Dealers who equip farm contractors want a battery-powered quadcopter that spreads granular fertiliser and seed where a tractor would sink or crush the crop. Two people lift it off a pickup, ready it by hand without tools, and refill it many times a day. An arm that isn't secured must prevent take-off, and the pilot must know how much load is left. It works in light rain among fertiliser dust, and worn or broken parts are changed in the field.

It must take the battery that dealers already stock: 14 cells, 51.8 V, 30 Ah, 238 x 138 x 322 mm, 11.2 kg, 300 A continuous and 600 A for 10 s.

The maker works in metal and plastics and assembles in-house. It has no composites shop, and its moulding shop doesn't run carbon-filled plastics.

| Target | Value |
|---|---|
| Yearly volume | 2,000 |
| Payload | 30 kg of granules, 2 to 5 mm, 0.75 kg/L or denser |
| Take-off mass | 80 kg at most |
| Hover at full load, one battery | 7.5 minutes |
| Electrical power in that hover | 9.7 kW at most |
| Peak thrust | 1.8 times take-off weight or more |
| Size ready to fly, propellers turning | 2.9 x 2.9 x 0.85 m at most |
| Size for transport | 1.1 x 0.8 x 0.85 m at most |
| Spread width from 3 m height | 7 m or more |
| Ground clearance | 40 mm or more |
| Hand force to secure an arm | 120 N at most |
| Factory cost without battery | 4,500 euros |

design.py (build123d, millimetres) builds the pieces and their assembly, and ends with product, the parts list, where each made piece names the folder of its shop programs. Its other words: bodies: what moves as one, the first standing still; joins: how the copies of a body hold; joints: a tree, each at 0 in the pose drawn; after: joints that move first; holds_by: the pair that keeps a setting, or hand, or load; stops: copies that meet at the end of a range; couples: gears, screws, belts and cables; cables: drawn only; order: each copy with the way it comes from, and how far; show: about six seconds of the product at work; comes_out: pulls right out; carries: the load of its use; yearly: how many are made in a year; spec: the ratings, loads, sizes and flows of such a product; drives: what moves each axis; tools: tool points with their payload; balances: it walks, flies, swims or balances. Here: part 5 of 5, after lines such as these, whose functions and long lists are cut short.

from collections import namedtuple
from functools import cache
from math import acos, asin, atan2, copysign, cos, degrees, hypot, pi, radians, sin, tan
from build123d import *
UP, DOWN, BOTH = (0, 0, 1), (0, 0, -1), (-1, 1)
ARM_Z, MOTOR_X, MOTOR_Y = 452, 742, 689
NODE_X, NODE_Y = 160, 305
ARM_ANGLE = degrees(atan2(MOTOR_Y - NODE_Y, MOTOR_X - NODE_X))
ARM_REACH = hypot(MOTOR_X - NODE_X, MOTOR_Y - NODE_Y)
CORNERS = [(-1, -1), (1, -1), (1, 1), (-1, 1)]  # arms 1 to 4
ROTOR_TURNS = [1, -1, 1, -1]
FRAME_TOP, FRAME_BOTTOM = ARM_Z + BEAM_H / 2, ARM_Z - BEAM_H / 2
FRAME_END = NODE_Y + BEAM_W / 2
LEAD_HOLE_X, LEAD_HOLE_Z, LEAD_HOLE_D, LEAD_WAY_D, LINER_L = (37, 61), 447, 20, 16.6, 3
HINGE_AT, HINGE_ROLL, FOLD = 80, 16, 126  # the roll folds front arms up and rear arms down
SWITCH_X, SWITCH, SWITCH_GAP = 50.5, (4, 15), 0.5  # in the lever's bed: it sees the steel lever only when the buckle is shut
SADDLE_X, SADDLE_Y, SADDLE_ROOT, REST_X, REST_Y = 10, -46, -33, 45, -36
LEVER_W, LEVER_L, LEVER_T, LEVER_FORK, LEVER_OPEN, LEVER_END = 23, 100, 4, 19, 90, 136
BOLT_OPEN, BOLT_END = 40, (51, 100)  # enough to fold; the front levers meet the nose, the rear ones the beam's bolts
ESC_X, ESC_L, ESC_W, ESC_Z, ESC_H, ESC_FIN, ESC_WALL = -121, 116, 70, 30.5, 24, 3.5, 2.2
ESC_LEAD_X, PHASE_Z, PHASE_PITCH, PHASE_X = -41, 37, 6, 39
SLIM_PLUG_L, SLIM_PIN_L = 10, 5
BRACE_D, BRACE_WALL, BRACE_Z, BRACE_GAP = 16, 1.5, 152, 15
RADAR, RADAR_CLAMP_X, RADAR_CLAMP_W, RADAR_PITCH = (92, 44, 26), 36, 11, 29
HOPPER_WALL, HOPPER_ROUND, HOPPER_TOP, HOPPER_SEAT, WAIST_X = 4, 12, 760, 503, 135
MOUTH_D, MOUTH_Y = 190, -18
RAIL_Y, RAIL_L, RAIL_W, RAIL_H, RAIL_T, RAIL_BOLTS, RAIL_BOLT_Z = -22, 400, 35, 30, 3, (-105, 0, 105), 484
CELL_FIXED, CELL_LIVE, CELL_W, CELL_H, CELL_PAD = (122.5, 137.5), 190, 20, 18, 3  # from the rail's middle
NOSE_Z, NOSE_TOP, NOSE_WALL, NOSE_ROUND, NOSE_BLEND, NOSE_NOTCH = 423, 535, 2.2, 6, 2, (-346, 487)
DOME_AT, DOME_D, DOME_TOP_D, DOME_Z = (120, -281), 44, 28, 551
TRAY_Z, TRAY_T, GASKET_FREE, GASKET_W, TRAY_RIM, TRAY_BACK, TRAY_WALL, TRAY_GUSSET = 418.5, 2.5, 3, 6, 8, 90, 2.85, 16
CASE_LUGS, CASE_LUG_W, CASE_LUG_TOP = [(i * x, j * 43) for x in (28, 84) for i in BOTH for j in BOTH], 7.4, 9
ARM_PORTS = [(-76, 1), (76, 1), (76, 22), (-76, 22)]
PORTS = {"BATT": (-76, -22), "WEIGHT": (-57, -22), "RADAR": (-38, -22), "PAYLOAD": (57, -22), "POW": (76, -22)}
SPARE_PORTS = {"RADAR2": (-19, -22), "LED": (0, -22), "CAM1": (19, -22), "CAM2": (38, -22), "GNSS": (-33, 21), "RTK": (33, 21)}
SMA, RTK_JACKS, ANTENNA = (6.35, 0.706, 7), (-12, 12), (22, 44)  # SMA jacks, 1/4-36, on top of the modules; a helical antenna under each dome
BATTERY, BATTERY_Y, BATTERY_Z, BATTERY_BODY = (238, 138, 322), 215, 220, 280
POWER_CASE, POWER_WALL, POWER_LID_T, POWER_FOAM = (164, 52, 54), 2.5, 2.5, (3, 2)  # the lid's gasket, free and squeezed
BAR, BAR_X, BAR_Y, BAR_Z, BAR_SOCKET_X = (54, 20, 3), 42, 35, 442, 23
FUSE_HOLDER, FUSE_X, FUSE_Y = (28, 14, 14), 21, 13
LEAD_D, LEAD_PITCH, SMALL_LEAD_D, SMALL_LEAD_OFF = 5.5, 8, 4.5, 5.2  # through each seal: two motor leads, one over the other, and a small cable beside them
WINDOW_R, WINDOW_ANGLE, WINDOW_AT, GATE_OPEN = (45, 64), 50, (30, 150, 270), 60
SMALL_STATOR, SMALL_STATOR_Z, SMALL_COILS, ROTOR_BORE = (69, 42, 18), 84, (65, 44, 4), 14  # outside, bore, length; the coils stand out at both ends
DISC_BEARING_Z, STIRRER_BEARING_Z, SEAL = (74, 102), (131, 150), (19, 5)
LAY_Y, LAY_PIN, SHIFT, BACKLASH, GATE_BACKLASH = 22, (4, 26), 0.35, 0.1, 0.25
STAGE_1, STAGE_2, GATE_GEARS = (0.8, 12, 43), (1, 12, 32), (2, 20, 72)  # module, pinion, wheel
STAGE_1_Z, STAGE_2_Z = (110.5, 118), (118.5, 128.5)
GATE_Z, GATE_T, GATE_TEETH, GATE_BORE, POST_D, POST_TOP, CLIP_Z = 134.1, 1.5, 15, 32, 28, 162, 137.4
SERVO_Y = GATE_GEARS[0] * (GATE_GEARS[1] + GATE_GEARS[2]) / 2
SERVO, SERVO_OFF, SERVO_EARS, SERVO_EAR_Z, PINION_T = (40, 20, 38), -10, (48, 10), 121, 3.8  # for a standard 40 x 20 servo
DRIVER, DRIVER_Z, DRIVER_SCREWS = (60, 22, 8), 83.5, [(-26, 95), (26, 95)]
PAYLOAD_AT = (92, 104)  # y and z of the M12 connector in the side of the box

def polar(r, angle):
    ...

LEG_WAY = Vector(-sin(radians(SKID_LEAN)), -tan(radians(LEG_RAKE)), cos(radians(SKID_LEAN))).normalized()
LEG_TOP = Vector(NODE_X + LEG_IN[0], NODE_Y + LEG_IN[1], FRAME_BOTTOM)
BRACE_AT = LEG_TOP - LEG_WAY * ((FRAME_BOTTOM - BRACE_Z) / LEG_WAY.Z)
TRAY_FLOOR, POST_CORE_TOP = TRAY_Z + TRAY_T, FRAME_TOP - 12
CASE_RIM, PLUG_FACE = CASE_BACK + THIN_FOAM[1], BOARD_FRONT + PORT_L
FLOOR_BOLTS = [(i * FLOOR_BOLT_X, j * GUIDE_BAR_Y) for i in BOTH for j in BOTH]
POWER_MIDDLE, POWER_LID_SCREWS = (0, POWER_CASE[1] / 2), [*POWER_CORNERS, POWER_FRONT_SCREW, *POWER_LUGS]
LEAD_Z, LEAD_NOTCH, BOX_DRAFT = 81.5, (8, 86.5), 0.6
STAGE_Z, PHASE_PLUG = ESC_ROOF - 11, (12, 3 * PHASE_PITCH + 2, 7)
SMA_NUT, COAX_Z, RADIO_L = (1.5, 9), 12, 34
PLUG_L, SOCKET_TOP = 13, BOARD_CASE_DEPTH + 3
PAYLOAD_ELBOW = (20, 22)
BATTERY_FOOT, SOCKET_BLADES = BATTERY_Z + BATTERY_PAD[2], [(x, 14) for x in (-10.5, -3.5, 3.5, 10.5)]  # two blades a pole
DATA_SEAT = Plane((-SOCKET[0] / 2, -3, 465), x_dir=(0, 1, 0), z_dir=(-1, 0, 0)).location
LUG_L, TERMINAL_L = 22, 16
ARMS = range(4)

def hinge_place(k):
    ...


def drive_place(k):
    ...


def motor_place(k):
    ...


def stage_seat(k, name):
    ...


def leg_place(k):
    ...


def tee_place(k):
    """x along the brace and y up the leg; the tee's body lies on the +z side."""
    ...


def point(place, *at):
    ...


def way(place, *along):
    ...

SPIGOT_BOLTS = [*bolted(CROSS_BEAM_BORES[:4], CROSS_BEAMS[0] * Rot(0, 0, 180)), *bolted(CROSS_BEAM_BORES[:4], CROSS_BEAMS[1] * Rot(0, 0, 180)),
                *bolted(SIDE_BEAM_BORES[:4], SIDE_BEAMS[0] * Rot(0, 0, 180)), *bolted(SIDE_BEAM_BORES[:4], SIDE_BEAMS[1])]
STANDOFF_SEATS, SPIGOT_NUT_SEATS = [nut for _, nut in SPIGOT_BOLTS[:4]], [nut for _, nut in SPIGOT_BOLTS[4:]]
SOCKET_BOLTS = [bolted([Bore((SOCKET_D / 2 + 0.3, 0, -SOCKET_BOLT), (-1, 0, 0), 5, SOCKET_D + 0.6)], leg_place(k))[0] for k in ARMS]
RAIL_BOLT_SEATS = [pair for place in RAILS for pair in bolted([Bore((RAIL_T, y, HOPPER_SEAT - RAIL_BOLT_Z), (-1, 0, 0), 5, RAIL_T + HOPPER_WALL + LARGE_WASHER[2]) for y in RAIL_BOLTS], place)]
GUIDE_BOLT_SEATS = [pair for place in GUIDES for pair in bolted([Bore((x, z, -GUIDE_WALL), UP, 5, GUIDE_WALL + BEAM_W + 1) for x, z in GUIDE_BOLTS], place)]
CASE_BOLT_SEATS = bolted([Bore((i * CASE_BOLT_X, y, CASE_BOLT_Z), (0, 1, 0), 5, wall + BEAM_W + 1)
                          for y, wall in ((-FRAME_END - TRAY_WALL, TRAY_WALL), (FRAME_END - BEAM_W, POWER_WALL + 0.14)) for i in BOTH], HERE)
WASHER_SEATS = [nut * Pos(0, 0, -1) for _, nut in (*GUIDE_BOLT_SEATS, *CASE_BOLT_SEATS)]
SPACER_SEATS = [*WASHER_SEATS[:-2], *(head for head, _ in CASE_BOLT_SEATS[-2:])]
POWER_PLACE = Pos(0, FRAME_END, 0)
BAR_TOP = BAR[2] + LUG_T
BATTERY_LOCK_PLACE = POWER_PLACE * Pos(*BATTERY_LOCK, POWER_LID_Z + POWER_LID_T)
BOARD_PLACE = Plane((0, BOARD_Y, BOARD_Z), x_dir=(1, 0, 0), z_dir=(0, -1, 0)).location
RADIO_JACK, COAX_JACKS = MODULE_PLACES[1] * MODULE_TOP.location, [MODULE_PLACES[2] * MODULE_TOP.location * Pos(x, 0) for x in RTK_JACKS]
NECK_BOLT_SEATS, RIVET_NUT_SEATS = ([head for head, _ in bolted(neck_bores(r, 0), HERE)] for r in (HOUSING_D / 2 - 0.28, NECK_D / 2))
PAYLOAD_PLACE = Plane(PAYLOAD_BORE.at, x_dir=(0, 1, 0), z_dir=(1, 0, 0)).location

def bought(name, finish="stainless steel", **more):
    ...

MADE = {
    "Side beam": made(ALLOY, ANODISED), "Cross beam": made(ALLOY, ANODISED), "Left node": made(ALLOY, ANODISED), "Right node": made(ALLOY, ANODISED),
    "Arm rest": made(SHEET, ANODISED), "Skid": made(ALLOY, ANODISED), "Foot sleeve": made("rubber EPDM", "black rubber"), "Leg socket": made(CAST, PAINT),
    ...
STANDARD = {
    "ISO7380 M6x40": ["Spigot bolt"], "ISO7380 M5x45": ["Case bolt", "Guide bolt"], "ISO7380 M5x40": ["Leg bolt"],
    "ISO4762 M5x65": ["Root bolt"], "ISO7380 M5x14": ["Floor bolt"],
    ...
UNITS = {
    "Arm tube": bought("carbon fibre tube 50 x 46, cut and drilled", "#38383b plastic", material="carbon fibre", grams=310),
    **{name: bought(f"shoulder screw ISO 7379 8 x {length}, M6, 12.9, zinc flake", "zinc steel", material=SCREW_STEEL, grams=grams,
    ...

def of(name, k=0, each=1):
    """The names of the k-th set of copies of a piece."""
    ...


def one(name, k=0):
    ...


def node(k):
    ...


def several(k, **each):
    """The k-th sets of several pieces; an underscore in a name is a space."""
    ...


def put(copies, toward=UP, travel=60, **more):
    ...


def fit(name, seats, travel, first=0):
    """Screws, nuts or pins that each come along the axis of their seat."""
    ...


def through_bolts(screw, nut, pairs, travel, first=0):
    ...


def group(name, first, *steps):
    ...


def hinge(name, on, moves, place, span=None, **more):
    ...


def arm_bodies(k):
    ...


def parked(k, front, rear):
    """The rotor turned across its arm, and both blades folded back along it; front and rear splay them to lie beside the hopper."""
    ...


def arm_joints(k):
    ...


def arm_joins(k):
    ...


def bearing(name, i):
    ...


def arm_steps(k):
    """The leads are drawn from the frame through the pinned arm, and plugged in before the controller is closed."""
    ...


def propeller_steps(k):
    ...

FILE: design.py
def skid_steps(i):
    legs = [k for k in ARMS if CORNERS[k][0] == BOTH[i]]
    return [group(f"skid {i + 1}", one("Skid", i), put(of("Foot sleeve", i, 2), in_place="threaded"),
                  *(step for k in legs for step in (put(of("Leg socket", k), way(leg_place(k), *UP)), *through_bolts("Leg bolt", "Leg nut", SOCKET_BOLTS[k:k + 1], 45, k)))),
            put(f"@skid {i + 1}", DOWN), *(put(of("Socket screw", k, 2), DOWN, 20) for k in legs)]


def tee_steps(k):
    return [put(of("Tee body", k), way(tee_place(k), *UP), 30), put(of("Tee cap", k), way(tee_place(k), *DOWN), 30), put(of("Tee screw", k, 2), way(tee_place(k), *DOWN), 25)]


LEFT, RIGHT, FRONT, REAR = (-1, 0, 0), (1, 0, 0), (0, -1, 0), (0, 1, 0)
FRAME_STEPS = [
    {"put": ["Cross beam-2"]}, put(node(3), LEFT), put(node(2), RIGHT), put(of("Side beam", 0, 2), FRONT),
    group("front end", "Cross beam-1", put(node(0), LEFT), put(node(1), RIGHT)), put("@front end", FRONT),
    *fit("Spigot bolt", [head for head, _ in SPIGOT_BOLTS], 45), *fit("Spigot nut", SPIGOT_NUT_SEATS, 16), *fit("Standoff", STANDOFF_SEATS, 16),
    *fit("Spacer", SPACER_SEATS, 35), put(of("Long spacer", 0, 8), DOWN),
    put(of("Load cell", 0, 4), UP, 20), put(of("Arm rest", 0, 2), DOWN, 20), put(of("Rest screw", 0, 4) + of("Cell screw", 0, 4), DOWN, 80),
    *skid_steps(0), *skid_steps(1), put("Brace-1", FRONT), put("Brace-2", REAR), *(step for k in ARMS for step in tee_steps(k)),
    put("Radar-1", DOWN, 30), put(of("Radar clamp", 0, 2), UP, 20), put(of("Radar screw", 0, 4), UP, 20),
    put("Battery guide-1", RIGHT, 30), put("Battery guide-2", LEFT, 30), *fit("Guide bolt", [head for head, _ in GUIDE_BOLT_SEATS], 70),
    *fit("Spacer washer", WASHER_SEATS[:8], 12), *fit("Guide nut", [nut for _, nut in GUIDE_BOLT_SEATS], 12),
    put("Battery floor-1", DOWN, 20), put(of("Floor bolt", 0, 4), DOWN, 20),
    *({"put": [one("Floor nut", i)], "path": [[0, 0, 10], [-x / 3, 0, 0]]} for i, (x, _) in enumerate(FLOOR_BOLTS)),
    put(of("Battery pad", 0, 4), UP, 10),
    group("power case", "Power case-1", put(of("Busbar insert", 0, 6)), put(of("Inner cable seal", 0, 2) + of("Outer cable seal", 0, 2), FRONT, 10)),
    put("@power case", REAR, 20), put("Tray-1", FRONT, 20),
    *fit("Case bolt", [head for head, _ in CASE_BOLT_SEATS], 46), *fit("Spacer washer", WASHER_SEATS[8:-2], 15, 8),
    *fit("Sealing washer", WASHER_SEATS[-2:], 15), *fit("Case nut", [nut for _, nut in CASE_BOLT_SEATS], 15),
    put(of("Fuse holder", 0, 2)), put(of("Busbar", 0, 2)), put("Battery socket-1")]
# The leads' lugs are screwed down, and the power case is shut, once the arms are on
POWER_STEPS = [
    put(of("Cable lug", 0, 4)), put(of("Cable lug", 1, 4)), put(of("Ring terminal", 0, 2), UP, 10), put(of("Terminal washer", 0, 6), UP, 10), put(of("Terminal screw", 0, 6)),
    put("Data plug-1", LEFT, 8), put("Power gasket-1", UP, 35), group("power lid", "Power lid-1", put("Button insert-1", UP, 15)),
    put("@power lid", UP, 40), put(of("Lid screw", 0, len(POWER_LID_SCREWS)), UP, 15)]
NOSE_PLUGS = several(0, Arm_plug=4, Port_plug=2, Supply_plug=1, Spreader_plug=1, Weight_plug=1, Port_cap=len(SPARE_PORTS))
NOSE_STEPS = [
    put(["Payload grommet-1", "Radar grommet-1"], UP, 10), put(of("Cable tie", 0, 2), in_place="tied"),
    group("board", "Board case-1", put("Connector board-1", REAR, 20), put("Case gasket-1", REAR, 10), put("Back plate-1", REAR, 20),
          put(of("Lug screw", 0, len(CASE_LUGS)), REAR, 20), put(of("Module gasket", 0, 3), REAR, 10),
          put(["Power module-1", "Flight controller-1", "RTK module-1"], REAR, 20), put(of("Module screw", 0, 6), REAR, 35)),
    put("@board", UP, 110), put(of("Plate screw", 0, 4), FRONT, 15), put(NOSE_PLUGS, FRONT, 8), put(["Radio antenna-1", *of("Coax plug", 0, 2)], UP, 10),
    put("Nose gasket-1", UP, 140), group("nose", "Nose cover-1", put(of("Antenna", 0, 2), DOWN)), put("@nose", UP, 140),
    put(of("Nose screw", 0, 2) + of("Post screw", 0, 2), UP, 70)]
HOPPER_STEPS = [
    group("hopper", "Hopper-1", *fit("Rivet nut", RIVET_NUT_SEATS, 15), put("Hopper rail-1", LEFT), put("Hopper rail-2", RIGHT), *fit("Rail bolt", [p[0] for p in RAIL_BOLT_SEATS], 20),
          *({"put": [one(name, i)], "path": [[-nut.position.X, 0, 0], [0, MOUTH_Y - nut.position.Y, 0], [0, 0, 300]]}
            for name in ("Rail washer", "Rail nut") for i, (_, nut) in enumerate(RAIL_BOLT_SEATS))),
    put("@hopper", UP, 420), put(of("Hopper washer", 0, 4), UP, 10), put(of("Hopper screw", 0, 4), UP, 20)]
SPREADER_STEPS = [
    group("spindle", "Disc shaft-1", put("Spreader rotor-1", UP, 40)),
    group("disc motor", "Motor cup-1", put(bearing("Spreader", 0)), put("Spreader stator-1"), put("@spindle"),
          group("motor cap", "Motor cap-1", put(bearing("Spreader", 1), DOWN, 15), put("Lay pin-1", UP, 15)), put("@motor cap", UP, 25),
          put("Shaft seal-1", DOWN, 25), put("Drive pin-1", LEFT, 20), put("Motor pinion-1", UP, 15),
          group("lay gear", "Lay pinion-1", put("Lay wheel-1", DOWN, 15)), put("@lay gear", UP, 25)),
    group("spreader", "Spreader housing-1", put("Payload socket-1", RIGHT, 15), put("Panel nut-1", LEFT, 10),
          put("Bearing post-1", DOWN, 90), put(bearing("Spreader", 3), UP, 15), put("Stirrer seal-1", UP, 10),
          put("Gate-1", UP, 35), put("Gate bush-1", UP, 35), put("Circlip-1", UP, 30),
          # A tube anvil backs the upper inner ring through the empty lower seat; the lower bearing is then pressed on both rings at once
          put("Stirrer shaft-1"), put(bearing("Spreader", 2), DOWN, 70), put("Stirrer wheel-1", DOWN),
          put("Shaft skirt-1", UP, 25), put("Stirrer-1", UP, 30), put(of("Stirrer screw", 0, 2), UP, 15), put("@disc motor", DOWN, 70), put(of("Cup screw", 0, 3), DOWN),
          put("Lead grommet-1", DOWN, 15), put("Servo ring-1", DOWN, 70), put(["Servo-1", "Servo output-1"], DOWN, 70), put(of("Servo screw", 0, 4), DOWN),
          put("Gate pinion-1", UP, 15), put("Pinion screw-1", UP, 15),
          put("Spreader collar-1"), put(of("Collar screw", 0, 3) + of("Box screw", 0, 2), UP, 45),
          group("guard", "Disc guard-1", put("Spreader driver-1", UP, 15), put(of("Driver screw", 0, 2), UP, 15)), put("@guard", DOWN, 45),
          put(of("Guard screw", 0, 5), DOWN, 25), put("Spreading disc-1", DOWN, 25), put("Disc washer-1", DOWN, 15), put("Disc nut-1", DOWN, 15)),
    put("@spreader", DOWN, 30), *fit("Neck bolt", NECK_BOLT_SEATS, 28), put("Payload plug-1", RIGHT, 15),
    put("Lid seal-1", UP, 15), put("Hopper lid-1", UP, 20)]

# Cables

LANE = 7  # from the middle of a side beam, past the spacers

def lead(d, finish, *legs):
    """A cable over corner points, given as (body, points) legs; each corner is rounded to 3.3 diameters where there is room."""
    corners = [(body, Vector(*p)) for body, points in legs for p in points]
    spans = [b[1] - a[1] for a, b in zip(corners, corners[1:])]
    wants = [0, *(3.3 * d * tan(radians(a.get_angle(b)) / 2) + 2 for a, b in zip(spans, spans[1:])), 0]
    share = [min(1, (span.length - 0.5) / max(a + b, 0.1)) for span, a, b in zip(spans, wants, wants[1:])]
    through = [(corners[0][0], corners[0][1], spans[0])]
    for (body, at), before, after, want, s, t in zip(corners[1:], spans, spans[1:], wants[1:], share, share[1:]):
        run = want * min(s, t)
        through += [(body, at - before.normalized() * run, before), (body, at + after.normalized() * run, after)]
    through.append((corners[-1][0], corners[-1][1], spans[-1]))
    return {"d": d, "finish": finish, "through": [[body, [round(v, 2) for v in at], [round(v, 3) for v in along.normalized()]] for body, at, along in through]}


def on_arm(k, s, n, z):
    """A point s along the arm from its node, n toward the side of the hinge pin, z above its axis."""
    (sx, sy), (x, y) = CORNERS[k], tuple(Vector(s, -n).rotate(Axis.Z, ARM_ANGLE))[:2]
    return sx * (NODE_X + x), sy * (NODE_Y + y), ARM_Z + z


def to_the_stage(k, name, z):
    """Up through the controller's collar into a plug."""
    x, y, top = point(stage_seat(k, name), 0, 0, SLIM_PLUG_L)
    return [(x, y, ARM_Z + z), (x, y, top)]


def up_the_arm(k, n, z, name, phase):
    """From the node's bore across the hinge, along the tube and up into the controller. Three loose turns in the tube give the 70 mm that folding draws out."""
    first, last = HINGE_AT + 110, ARM_REACH - 205
    slack = [on_arm(k, first + (last - first) * i / 12, *polar(15, phase + 90 * i)) for i in range(13)]
    return ("frame", [on_arm(k, HINGE_AT - 40, n, z)]), (f"arm {k + 1}", [on_arm(k, HINGE_AT + 45, n, z), on_arm(k, HINGE_AT + 75, n, z), *slack, *to_the_stage(k, name, z)])


def along_the_side(sx, across, z, toward):
    """Down a side beam, from the middle of one node to the middle of the other."""
    return [(sx * (NODE_X + x), toward * y, ARM_Z + z) for x, y in ((1, -NODE_Y - 1), (across, -200), (across, 200), (1, NODE_Y + 1))]


def plug_point(x, y):
    return point(BOARD_PLACE, x, y, PLUG_FACE + PLUG_L / 2)


def under_plug(name):
    x, y = PORTS[name]
    return plug_point(x, y - 9.3)


def power_lead(k, pole):
    """pole: -1 is plus, on the left busbar; 1 is minus. Each lead has a lug of its own, a front arm's under a rear arm's."""
    (sx, sy), z = CORNERS[k], -2.8 * pole
    x, y, level = pole * LEAD_HOLE_X[pole == sx], NODE_Y + 3 * sy, LEAD_HOLE_Z + sy * LEAD_PITCH / 2
    start = [(x, FRAME_END + BAR_Y - LUG_L, level), (x, NODE_Y - 8, level), (sx * 100, y, ARM_Z + z)]
    turn = [(sx * (NODE_X + 18), y, ARM_Z + z)] if sy > 0 else along_the_side(sx, LANE, z, -1)
    return lead(LEAD_D, "red rubber" if pole < 0 else "black rubber", ("frame", start + turn), *up_the_arm(k, 7.5, z, "plus" if pole < 0 else "minus", -60 * pole))


def signal_leads(k):
    (sx, sy), (x, y) = CORNERS[k], ARM_PORTS[k]
    (_, front, top), hole, lane, wide, behind = plug_point(x, y), sx * (LEAD_HOLE_X[1] - 3 * sy), -NODE_Y + 4 * sy, sx * (118.5 + 2.5 * sy), -FRAME_END - 17
    nose = [(x + sx * 16.3, front, top), (wide, front, top), (wide, behind, ARM_Z + 2.5 * sy), (hole, behind, LEAD_HOLE_Z), (hole, lane, LEAD_HOLE_Z), (sx * 78, lane, ARM_Z + 2)]
    frame = along_the_side(sx, -LANE, 2, 1) if sy > 0 else [on_arm(k, -3, -5, 2)]
    switch = [point(hinge_place(k), SWITCH_X, y, 0) for y in (REST_Y + SWITCH_GAP + SWITCH[1], -13)]
    return [lead(SMALL_LEAD_D, "black rubber", ("frame", nose + frame), *up_the_arm(k, -7.5, 2, "signal", 180)),
            lead(2, "grey rubber", (f"arm {k + 1}", [*switch, on_arm(k, HINGE_AT + 110, 0, -3), *to_the_stage(k, "switch", -3)]))]


def phase_leads(k):
    """Between the three phase leads run the two thin ones of the stator's thermistor."""
    wires = [*((4.5, "black rubber", i * PHASE_PITCH, 0) for i in (-1, 0, 1)), *((1.2, "white rubber", i * PHASE_PITCH / 2, 1.5) for i in BOTH)]
    return [lead(d, finish, (f"arm {k + 1}", [point(drive_place(k), x, y, PHASE_Z + z) for x in (ESC_X + PHASE_X + PHASE_PLUG[0], -37)])) for d, finish, y, z in wires]


def to_the_nose(sx, port):
    """From inside the power case, through its seal and the beams, and under the board's case to a plug in the lower row."""
    (x, y, top), seal, z = under_plug(port), sx * (LEAD_HOLE_X[0] - SMALL_LEAD_OFF), ARM_Z - 3
    hole, low = sx * LEAD_HOLE_X[0], TRAY_FLOOR + 4
    return [(seal, FRAME_END + 7, LEAD_HOLE_Z), (seal, NODE_Y - 5, LEAD_HOLE_Z), (sx * 78, NODE_Y, z), *along_the_side(sx, -LANE, z - ARM_Z, -1),
            (sx * 78, -NODE_Y, z), (hole, -NODE_Y, LEAD_HOLE_Z), (hole, -FRAME_END - 11, LEAD_HOLE_Z), (hole + sx * 8, -FRAME_END - 17, low),
            (sx * 66, y + 16, low), (x, y, low), (x, y, top)]


def antenna_lead(side, jack):
    foot, (x, y, z) = DOME_Z - NOSE_WALL - ANTENNA[1], point(jack, 0, 0, COAX_Z)
    dome = side * DOME_AT[0], DOME_AT[1]
    return lead(2.5, "black rubber", ("frame", [(*dome, foot), (*dome, foot - 12), (side * 90, -292, foot - 12), (x, -305, z), (x, y + 3.5, z)]))


def cell_lead(k):
    (sx, sy), (x, y, top) = CORNERS[k], under_plug("WEIGHT")
    lane, z = NODE_X + 12.5, FRAME_TOP + 2
    side = [(sx * (NODE_X + CELL_W / 2), RAIL_Y + sy * CELL_FIXED[0], FRAME_TOP + 8), (sx * (lane + 1.5 * sy + 1.5), RAIL_Y + sy * CELL_FIXED[0] - 18, z)]
    return lead(3, "black rubber", ("frame", [*side, (sx * (lane + 1.5 * sy + 1.5), -228, z), (sx * (150 + 2 * sy), -262, z), (sx * (126 + 2 * sy), -292, z),
                                              (sx * (126 + 2 * sy), -352, z), (sx * (126 + 2 * sy), y - 9, TRAY_FLOOR + 4), (x + 12 * sx, y - 9 + 2 * sy, TRAY_FLOOR + 4),
                                              (x + 2 * sx, y + 2 * sy, TRAY_FLOOR + 10), (x + 2 * sx, y + 2 * sy, top)]))


def beside_leg(z, behind):
    at = LEG_TOP - LEG_WAY * ((FRAME_BOTTOM - z) / LEG_WAY.Z)
    return at.X, behind - at.Y, z


UNDER_TRAY = TRAY_Z - 22
FUSE_TOP, IN_CASE = FRAME_BOTTOM + POWER_WALL + FUSE_HOLDER[2], FRAME_END + FUSE_Y
TERMINALS = [(i * BAR_SOCKET_X, FRAME_END + BAR_Y - TERMINAL_L, BAR_Z + BAR_TOP + 2.5) for i in BOTH]
SUPPLY_END = to_the_nose(1, "POW")[0]
# Rails
#   51.8 V, 188 A in loaded hover, 600 A for 10 s at most: battery (switch, fuse and BMS inside) - socket - busbars - 2 x 10 AWG to each power stage (47 A, 150 A briefly).
#     The stages limit their current and the flight controller its duration; in flight the BMS only warns, and the pack's fuse parts only on a short
#   51.8 V, 7 A, payload: plus busbar - its own 10 A fuse - POW pole 3 - PAYLOAD port - spreader. Nothing else hangs on this fuse
#   51.8 V, 0.5 A, avionics: plus busbar - a second 10 A fuse - POW pole 1 - on the board, one 2 A fuse to the flight controller, another to power module and converter
#   12 V, 1 A: the board's converter - RTK module and the flight controller's second input; through a 0.75 A resettable fuse, radar, arm switches and spare ports
# Loads
#   rotor motors: three phase leads, two thermistor leads and a plug to their power stages, which the flight controller commands and reads over CAN 1 through the arm plugs
#   arm switches: 12 V and LOCK pass through the power stage to the arm plug; an open buckle blocks arming. The radio's stop command and the battery's switch cut the drives
#   load cells: four leads to the WEIGHT plug; radar: RADAR plug; battery data: BATT plug, on CAN 2; GNSS antennas: 50 ohm coax straight to the RTK module
#   spreader motor and gate servo: the spreader's driver, through an M12 connector from the PAYLOAD plug, on CAN 3
# A braided sleeve holds the leads together across each hinge, and leads of several cores are drawn as one
CABLES = [
    *(power_lead(k, pole) for k in ARMS for pole in BOTH), *(cable for k in ARMS for cable in (*signal_leads(k), *phase_leads(k), cell_lead(k))),
    # From the plus bar to each fuse and on to the supply cable, whose two ground cores come from the minus bar; it is drawn in bare, then crimped to the fuses' tails
    *(lead(2.5, "red rubber", ("frame", [TERMINALS[0], (TERMINALS[0][0], IN_CASE - 2, TERMINALS[0][2]), (x, IN_CASE + 2, TERMINALS[0][2] + 2), (x, IN_CASE + 2, FUSE_TOP)]))
      for x in (-FUSE_X + 10, FUSE_X - 10)),
    *(lead(2.5, "red rubber", ("frame", [(x, IN_CASE - 3, FUSE_TOP), (x, IN_CASE + 1, LEAD_HOLE_Z + 9), (SUPPLY_END[0] - 6, IN_CASE + 1, LEAD_HOLE_Z + 9), SUPPLY_END]))
      for x in (-FUSE_X + 5, FUSE_X - 5)),
    lead(3, "black rubber", ("frame", [TERMINALS[1], (TERMINALS[1][0] + 1, IN_CASE, TERMINALS[1][2]), SUPPLY_END])),
    lead(SMALL_LEAD_D, "black rubber", ("frame", to_the_nose(1, "POW"))),
    lead(SMALL_LEAD_D, "grey rubber", ("frame", [*(point(POWER_PLACE * Pos(0, BAR_Y, 0) * DATA_SEAT, 0, 0, z) for z in (SLIM_PLUG_L, SLIM_PLUG_L + 12)),
                                                 (-SUPPLY_END[0] + 2, IN_CASE + 3, LEAD_HOLE_Z + 10), *to_the_nose(-1, "BATT")])),
    *(antenna_lead(side, jack) for side, jack in zip(BOTH, COAX_JACKS)),
    lead(4, "black rubber", ("frame", [under_plug("RADAR"), (*under_plug("RADAR")[:2], UNDER_TRAY), (110, -268, UNDER_TRAY), beside_leg(372, 30), beside_leg(330, 15.5),
                                       beside_leg(205, 15.5), (140, 13 - BRACE_AT.Y, BRACE_Z + 8), (80, 6 - BRACE_AT.Y, BRACE_Z - 18), (RADAR[0] / 2 - 1, -BRACE_AT.Y, BRACE_Z - 20)])),
    lead(6, "black rubber", ("frame", [under_plug("PAYLOAD"), (*under_plug("PAYLOAD")[:2], UNDER_TRAY), (57, -300, UNDER_TRAY), (140, -235, 408), (140, -100, 400),
                                       (137, 30, 235), (122, 95, 170), point(PAYLOAD_PLACE, 0, PAYLOAD_ELBOW[1] + 36, PAYLOAD_ELBOW[0]), point(PAYLOAD_PLACE, 0, *PAYLOAD_ELBOW[::-1])])),
    lead(3, "black rubber", ("frame", [point(PAYLOAD_PLACE, 0, 0, -9), (19, *PAYLOAD_AT), (19, PAYLOAD_AT[0], DRIVER_Z + DRIVER[2])])),
    lead(4, "black rubber", ("frame", [(0, DRIVER_SCREWS[0][1] - 9, DRIVER_Z), (0, 82, LEAD_Z), (0, SMALL_COILS[0] / 2, LEAD_Z)])),
    *(lead(1.4, f"{colour} rubber", ("frame", [(SERVO_OFF + SERVO[0] / 2, y, 100), (15, y, 100), (15, y, DRIVER_Z + DRIVER[2])]))
      for colour, y in (("red", SERVO_Y - 1.5), ("black", SERVO_Y), ("white", SERVO_Y + 1.5)))]

HOVER, DISC_TURNS = 1440, 1080
product = {
    "name": "Granule-spreading quadcopter",
    "yearly": 2000,
    "pieces": {**{name: {"folder": name.lower().replace(" ", "_"), **piece} for name, piece in MADE.items()},
               **{name: bought(size) for size, names in STANDARD.items() for name in names}, **UNITS},
    "bodies": {
        "frame": ["Cross beam-2"], **{name: copies for k in ARMS for name, copies in arm_bodies(k).items()},
        "disc": several(0, Disc_shaft=1, Spreader_rotor=1, Spreader_bearing_inner=2, Motor_pinion=1, Drive_pin=1, Spreading_disc=1, Disc_washer=1, Disc_nut=1),
        "lay gear": ["Lay pinion-1", "Lay wheel-1"],
        "stirrer": [*several(0, Stirrer_shaft=1, Shaft_skirt=1, Stirrer_wheel=1, Stirrer=1, Stirrer_screw=2), *of("Spreader bearing inner", 1, 2)],
        "gate": ["Gate-1"], "gate pinion": ["Gate pinion-1", "Servo output-1", "Pinion screw-1"],
        "lid": ["Hopper lid-1"], "battery": ["Battery-1"], "battery button": ["Lock wing-1"]},
    "joins": [
        *(join for k in ARMS for join in arm_joins(k)),
        *([sleeve, one("Skid", i), "glue"] for i in range(2) for sleeve in of("Foot sleeve", i, 2)),
        *([clamp, "Brace-1", "clamp"] for clamp in of("Radar clamp", 0, 2)),
        # Knurled inserts are melted in, and plugs are pushed in by hand
        *([insert, "Power case-1", "press"] for insert in of("Busbar insert", 0, 6)), ["Button insert-1", "Power lid-1", "press"],
        *([copy, "Board case-1", "press"] for copy in NOSE_PLUGS), ["Data plug-1", "Battery socket-1", "press"],
        *([seal, "Power case-1", "press"] for seal in several(0, Inner_cable_seal=2, Outer_cable_seal=2)),
        *([copy, "Battery floor-1", "glue"] for copy in of("Battery pad", 0, 4)), *([holder, "Power case-1", "glue"] for holder in of("Fuse holder", 0, 2)),
        *([antenna, "Nose cover-1", "glue"] for antenna in of("Antenna", 0, 2)), ["Lid seal-1", "Hopper-1", "snap"], ["Nose gasket-1", "Tray-1", "glue"],
        *([nut, "Hopper-1", "crimp"] for nut in of("Rivet nut", 0, 4)), *([tie, "Skid-2", "tie"] for tie in of("Cable tie", 0, 2)),
        ["Payload grommet-1", "Tray-1", "snap"], ["Radar grommet-1", "Tray-1", "snap"],
        *([one("Spreader bearing outer", i), seat_, "press"] for i, seat_ in enumerate(["Motor cup-1", "Motor cap-1", "Bearing post-1", "Bearing post-1"])),
        *([one("Spreader bearing inner", i), shaft, "press"] for i, shaft in enumerate(["Disc shaft-1"] * 2 + ["Stirrer shaft-1"] * 2)),
        ["Bearing post-1", "Spreader housing-1", "press"], ["Shaft seal-1", "Motor cup-1", "press"], ["Stirrer seal-1", "Bearing post-1", "press"],
        ["Lay pin-1", "Motor cap-1", "press"],
        ["Spreader stator-1", "Motor cup-1", "glue"], ["Spreader rotor-1", "Disc shaft-1", "glue"], ["Motor pinion-1", "Disc shaft-1", "press"],
        ["Drive pin-1", "Disc shaft-1", "press"], ["Lay wheel-1", "Lay pinion-1", "press"], ["Stirrer wheel-1", "Stirrer shaft-1", "press"],
        ["Gate pinion-1", "Servo output-1", "press"]],  # a 25-tooth spline under a screw
    "joints": [
        *(joint for k in ARMS for joint in arm_joints(k)),
        hinge("disc", "frame", "disc", Pos(0, 0, DISC_BEARING_Z[0])), hinge("lay gear", "frame", "lay gear", Pos(0, LAY_Y, STAGE_2_Z[0])),
        hinge("stirrer", "frame", "stirrer", Pos(0, 0, STIRRER_BEARING_Z[1])), hinge("gate", "frame", "gate", Pos(0, 0, GATE_Z), [0, GATE_OPEN]),
        hinge("gate pinion", "frame", "gate pinion", Pos(0, SERVO_Y, GATE_Z)),
        hinge("battery button", "frame", "battery button", BATTERY_LOCK_PLACE, holds_by=["Lock wing-1", "Lock stud-1"]),
        {"name": "battery", "type": "slide", "on": "frame", "moves": "battery", "at": [0, BATTERY_Y, BATTERY_FOOT], "axis": UP, "range": [0, 330],
         "comes_out": True, "after": {"battery button": 90}, "holds_by": "hand"},
        {"name": "lid", "type": "slide", "on": "frame", "moves": "lid", "at": [0, MOUTH_Y, HOPPER_TOP], "axis": UP, "range": [0, 60],
         "comes_out": True, "holds_by": ["Lid seal-1", "Hopper lid-1"]}],
    "stops": [stop for k in ARMS for stop in (
        {"joint": f"fold {k + 1}", "at": 0, "between": [one("Root sleeve", k), node(k)]},
        {"joint": f"fold {k + 1}", "at": FOLD, "between": [one("Root sleeve", k), node(k)]},
        {"joint": f"lever {k + 1}", "at": 0, "between": [one("Buckle lever", k), one("Root sleeve", k)]})],
    "couples": [
        {"follows": "lay gear", "drive": "disc", "ratio": -STAGE_1[1] / STAGE_1[2], "between": ["Lay wheel-1", "Motor pinion-1"]},
        {"follows": "stirrer", "drive": "lay gear", "ratio": -STAGE_2[1] / STAGE_2[2], "between": ["Stirrer wheel-1", "Lay pinion-1"]},
        {"follows": "gate pinion", "drive": "gate", "ratio": -GATE_GEARS[2] / GATE_GEARS[1], "between": ["Gate pinion-1", "Gate-1"]}],
    "drives": [
        *({"joint": f"rotor {k + 1}", "by": [one("Stator", k), one("Magnet ring", k)], "rated": 9, "peak": 19, "speed": 19600} for k in ARMS),
        {"joint": "disc", "by": ["Spreader stator-1", "Spreader rotor-1"], "rated": 1.2, "peak": 1.6, "speed": 7800},
        {"joint": "gate", "by": ["Servo-1", "Servo output-1"], "rated": 3, "peak": 7, "speed": 60}],
    "tools": [{"on": "Hopper-1", "at": [0, -30, 500], "payload_kg": 30}],
    "balances": True,
    "cables": CABLES,
    "order": [*FRAME_STEPS, *(step for k in ARMS for step in arm_steps(k)), *POWER_STEPS, *HOPPER_STEPS, *NOSE_STEPS, *SPREADER_STEPS,
              *(step for k in ARMS for step in propeller_steps(k)), put("Battery-1", UP, 300), put(["Lock stud-1", "Lock wing-1"], UP, 20)],
    "show": [
        {"move": {f"rotor {k + 1}": ROTOR_TURNS[k] * HOVER / 4 for k in ARMS}, "seconds": 1},
        {"move": {**{f"rotor {k + 1}": ROTOR_TURNS[k] * HOVER * 3 / 4 for k in ARMS}, "disc": DISC_TURNS * 2 / 3, "gate": GATE_OPEN}, "seconds": 1.5, "steady": True},
        {"move": {**{f"rotor {k + 1}": ROTOR_TURNS[k] * HOVER for k in ARMS}, "disc": DISC_TURNS, "gate": 0}, "seconds": 1},
        {"move": {**{name: value + ROTOR_TURNS[k] * HOVER * name.startswith("rotor") for k in ARMS for name, value in parked(k, 4, 8).items()},
                  **{f"button {k + 1}": 90 for k in ARMS}}, "seconds": 0.8},
        {"move": {f"lever {k + 1}": LEVER_OPEN for k in ARMS}, "seconds": 0.3},
        {"move": {f"bolt {k + 1}": BOLT_OPEN for k in ARMS}, "seconds": 0.3},
        {"move": {f"fold {k + 1}": FOLD for k in (2, 3)}, "seconds": 1},
        {"move": {f"fold {k + 1}": FOLD - 5 for k in (0, 1)}, "seconds": 1}],
    "carries": [{"on": ["Hopper rail-1", "Hopper rail-2"], "newtons": 300}],
    "spec": {"grams": 42700, "volts": 51.8, "watts": 9700, "run_hours": 0.125,
             "loads": [{"on": one("Motor mount", k), "newtons": 370, "way": UP, "at": point(motor_place(k), 0, 0, 0)} for k in (0, 2)]},
}
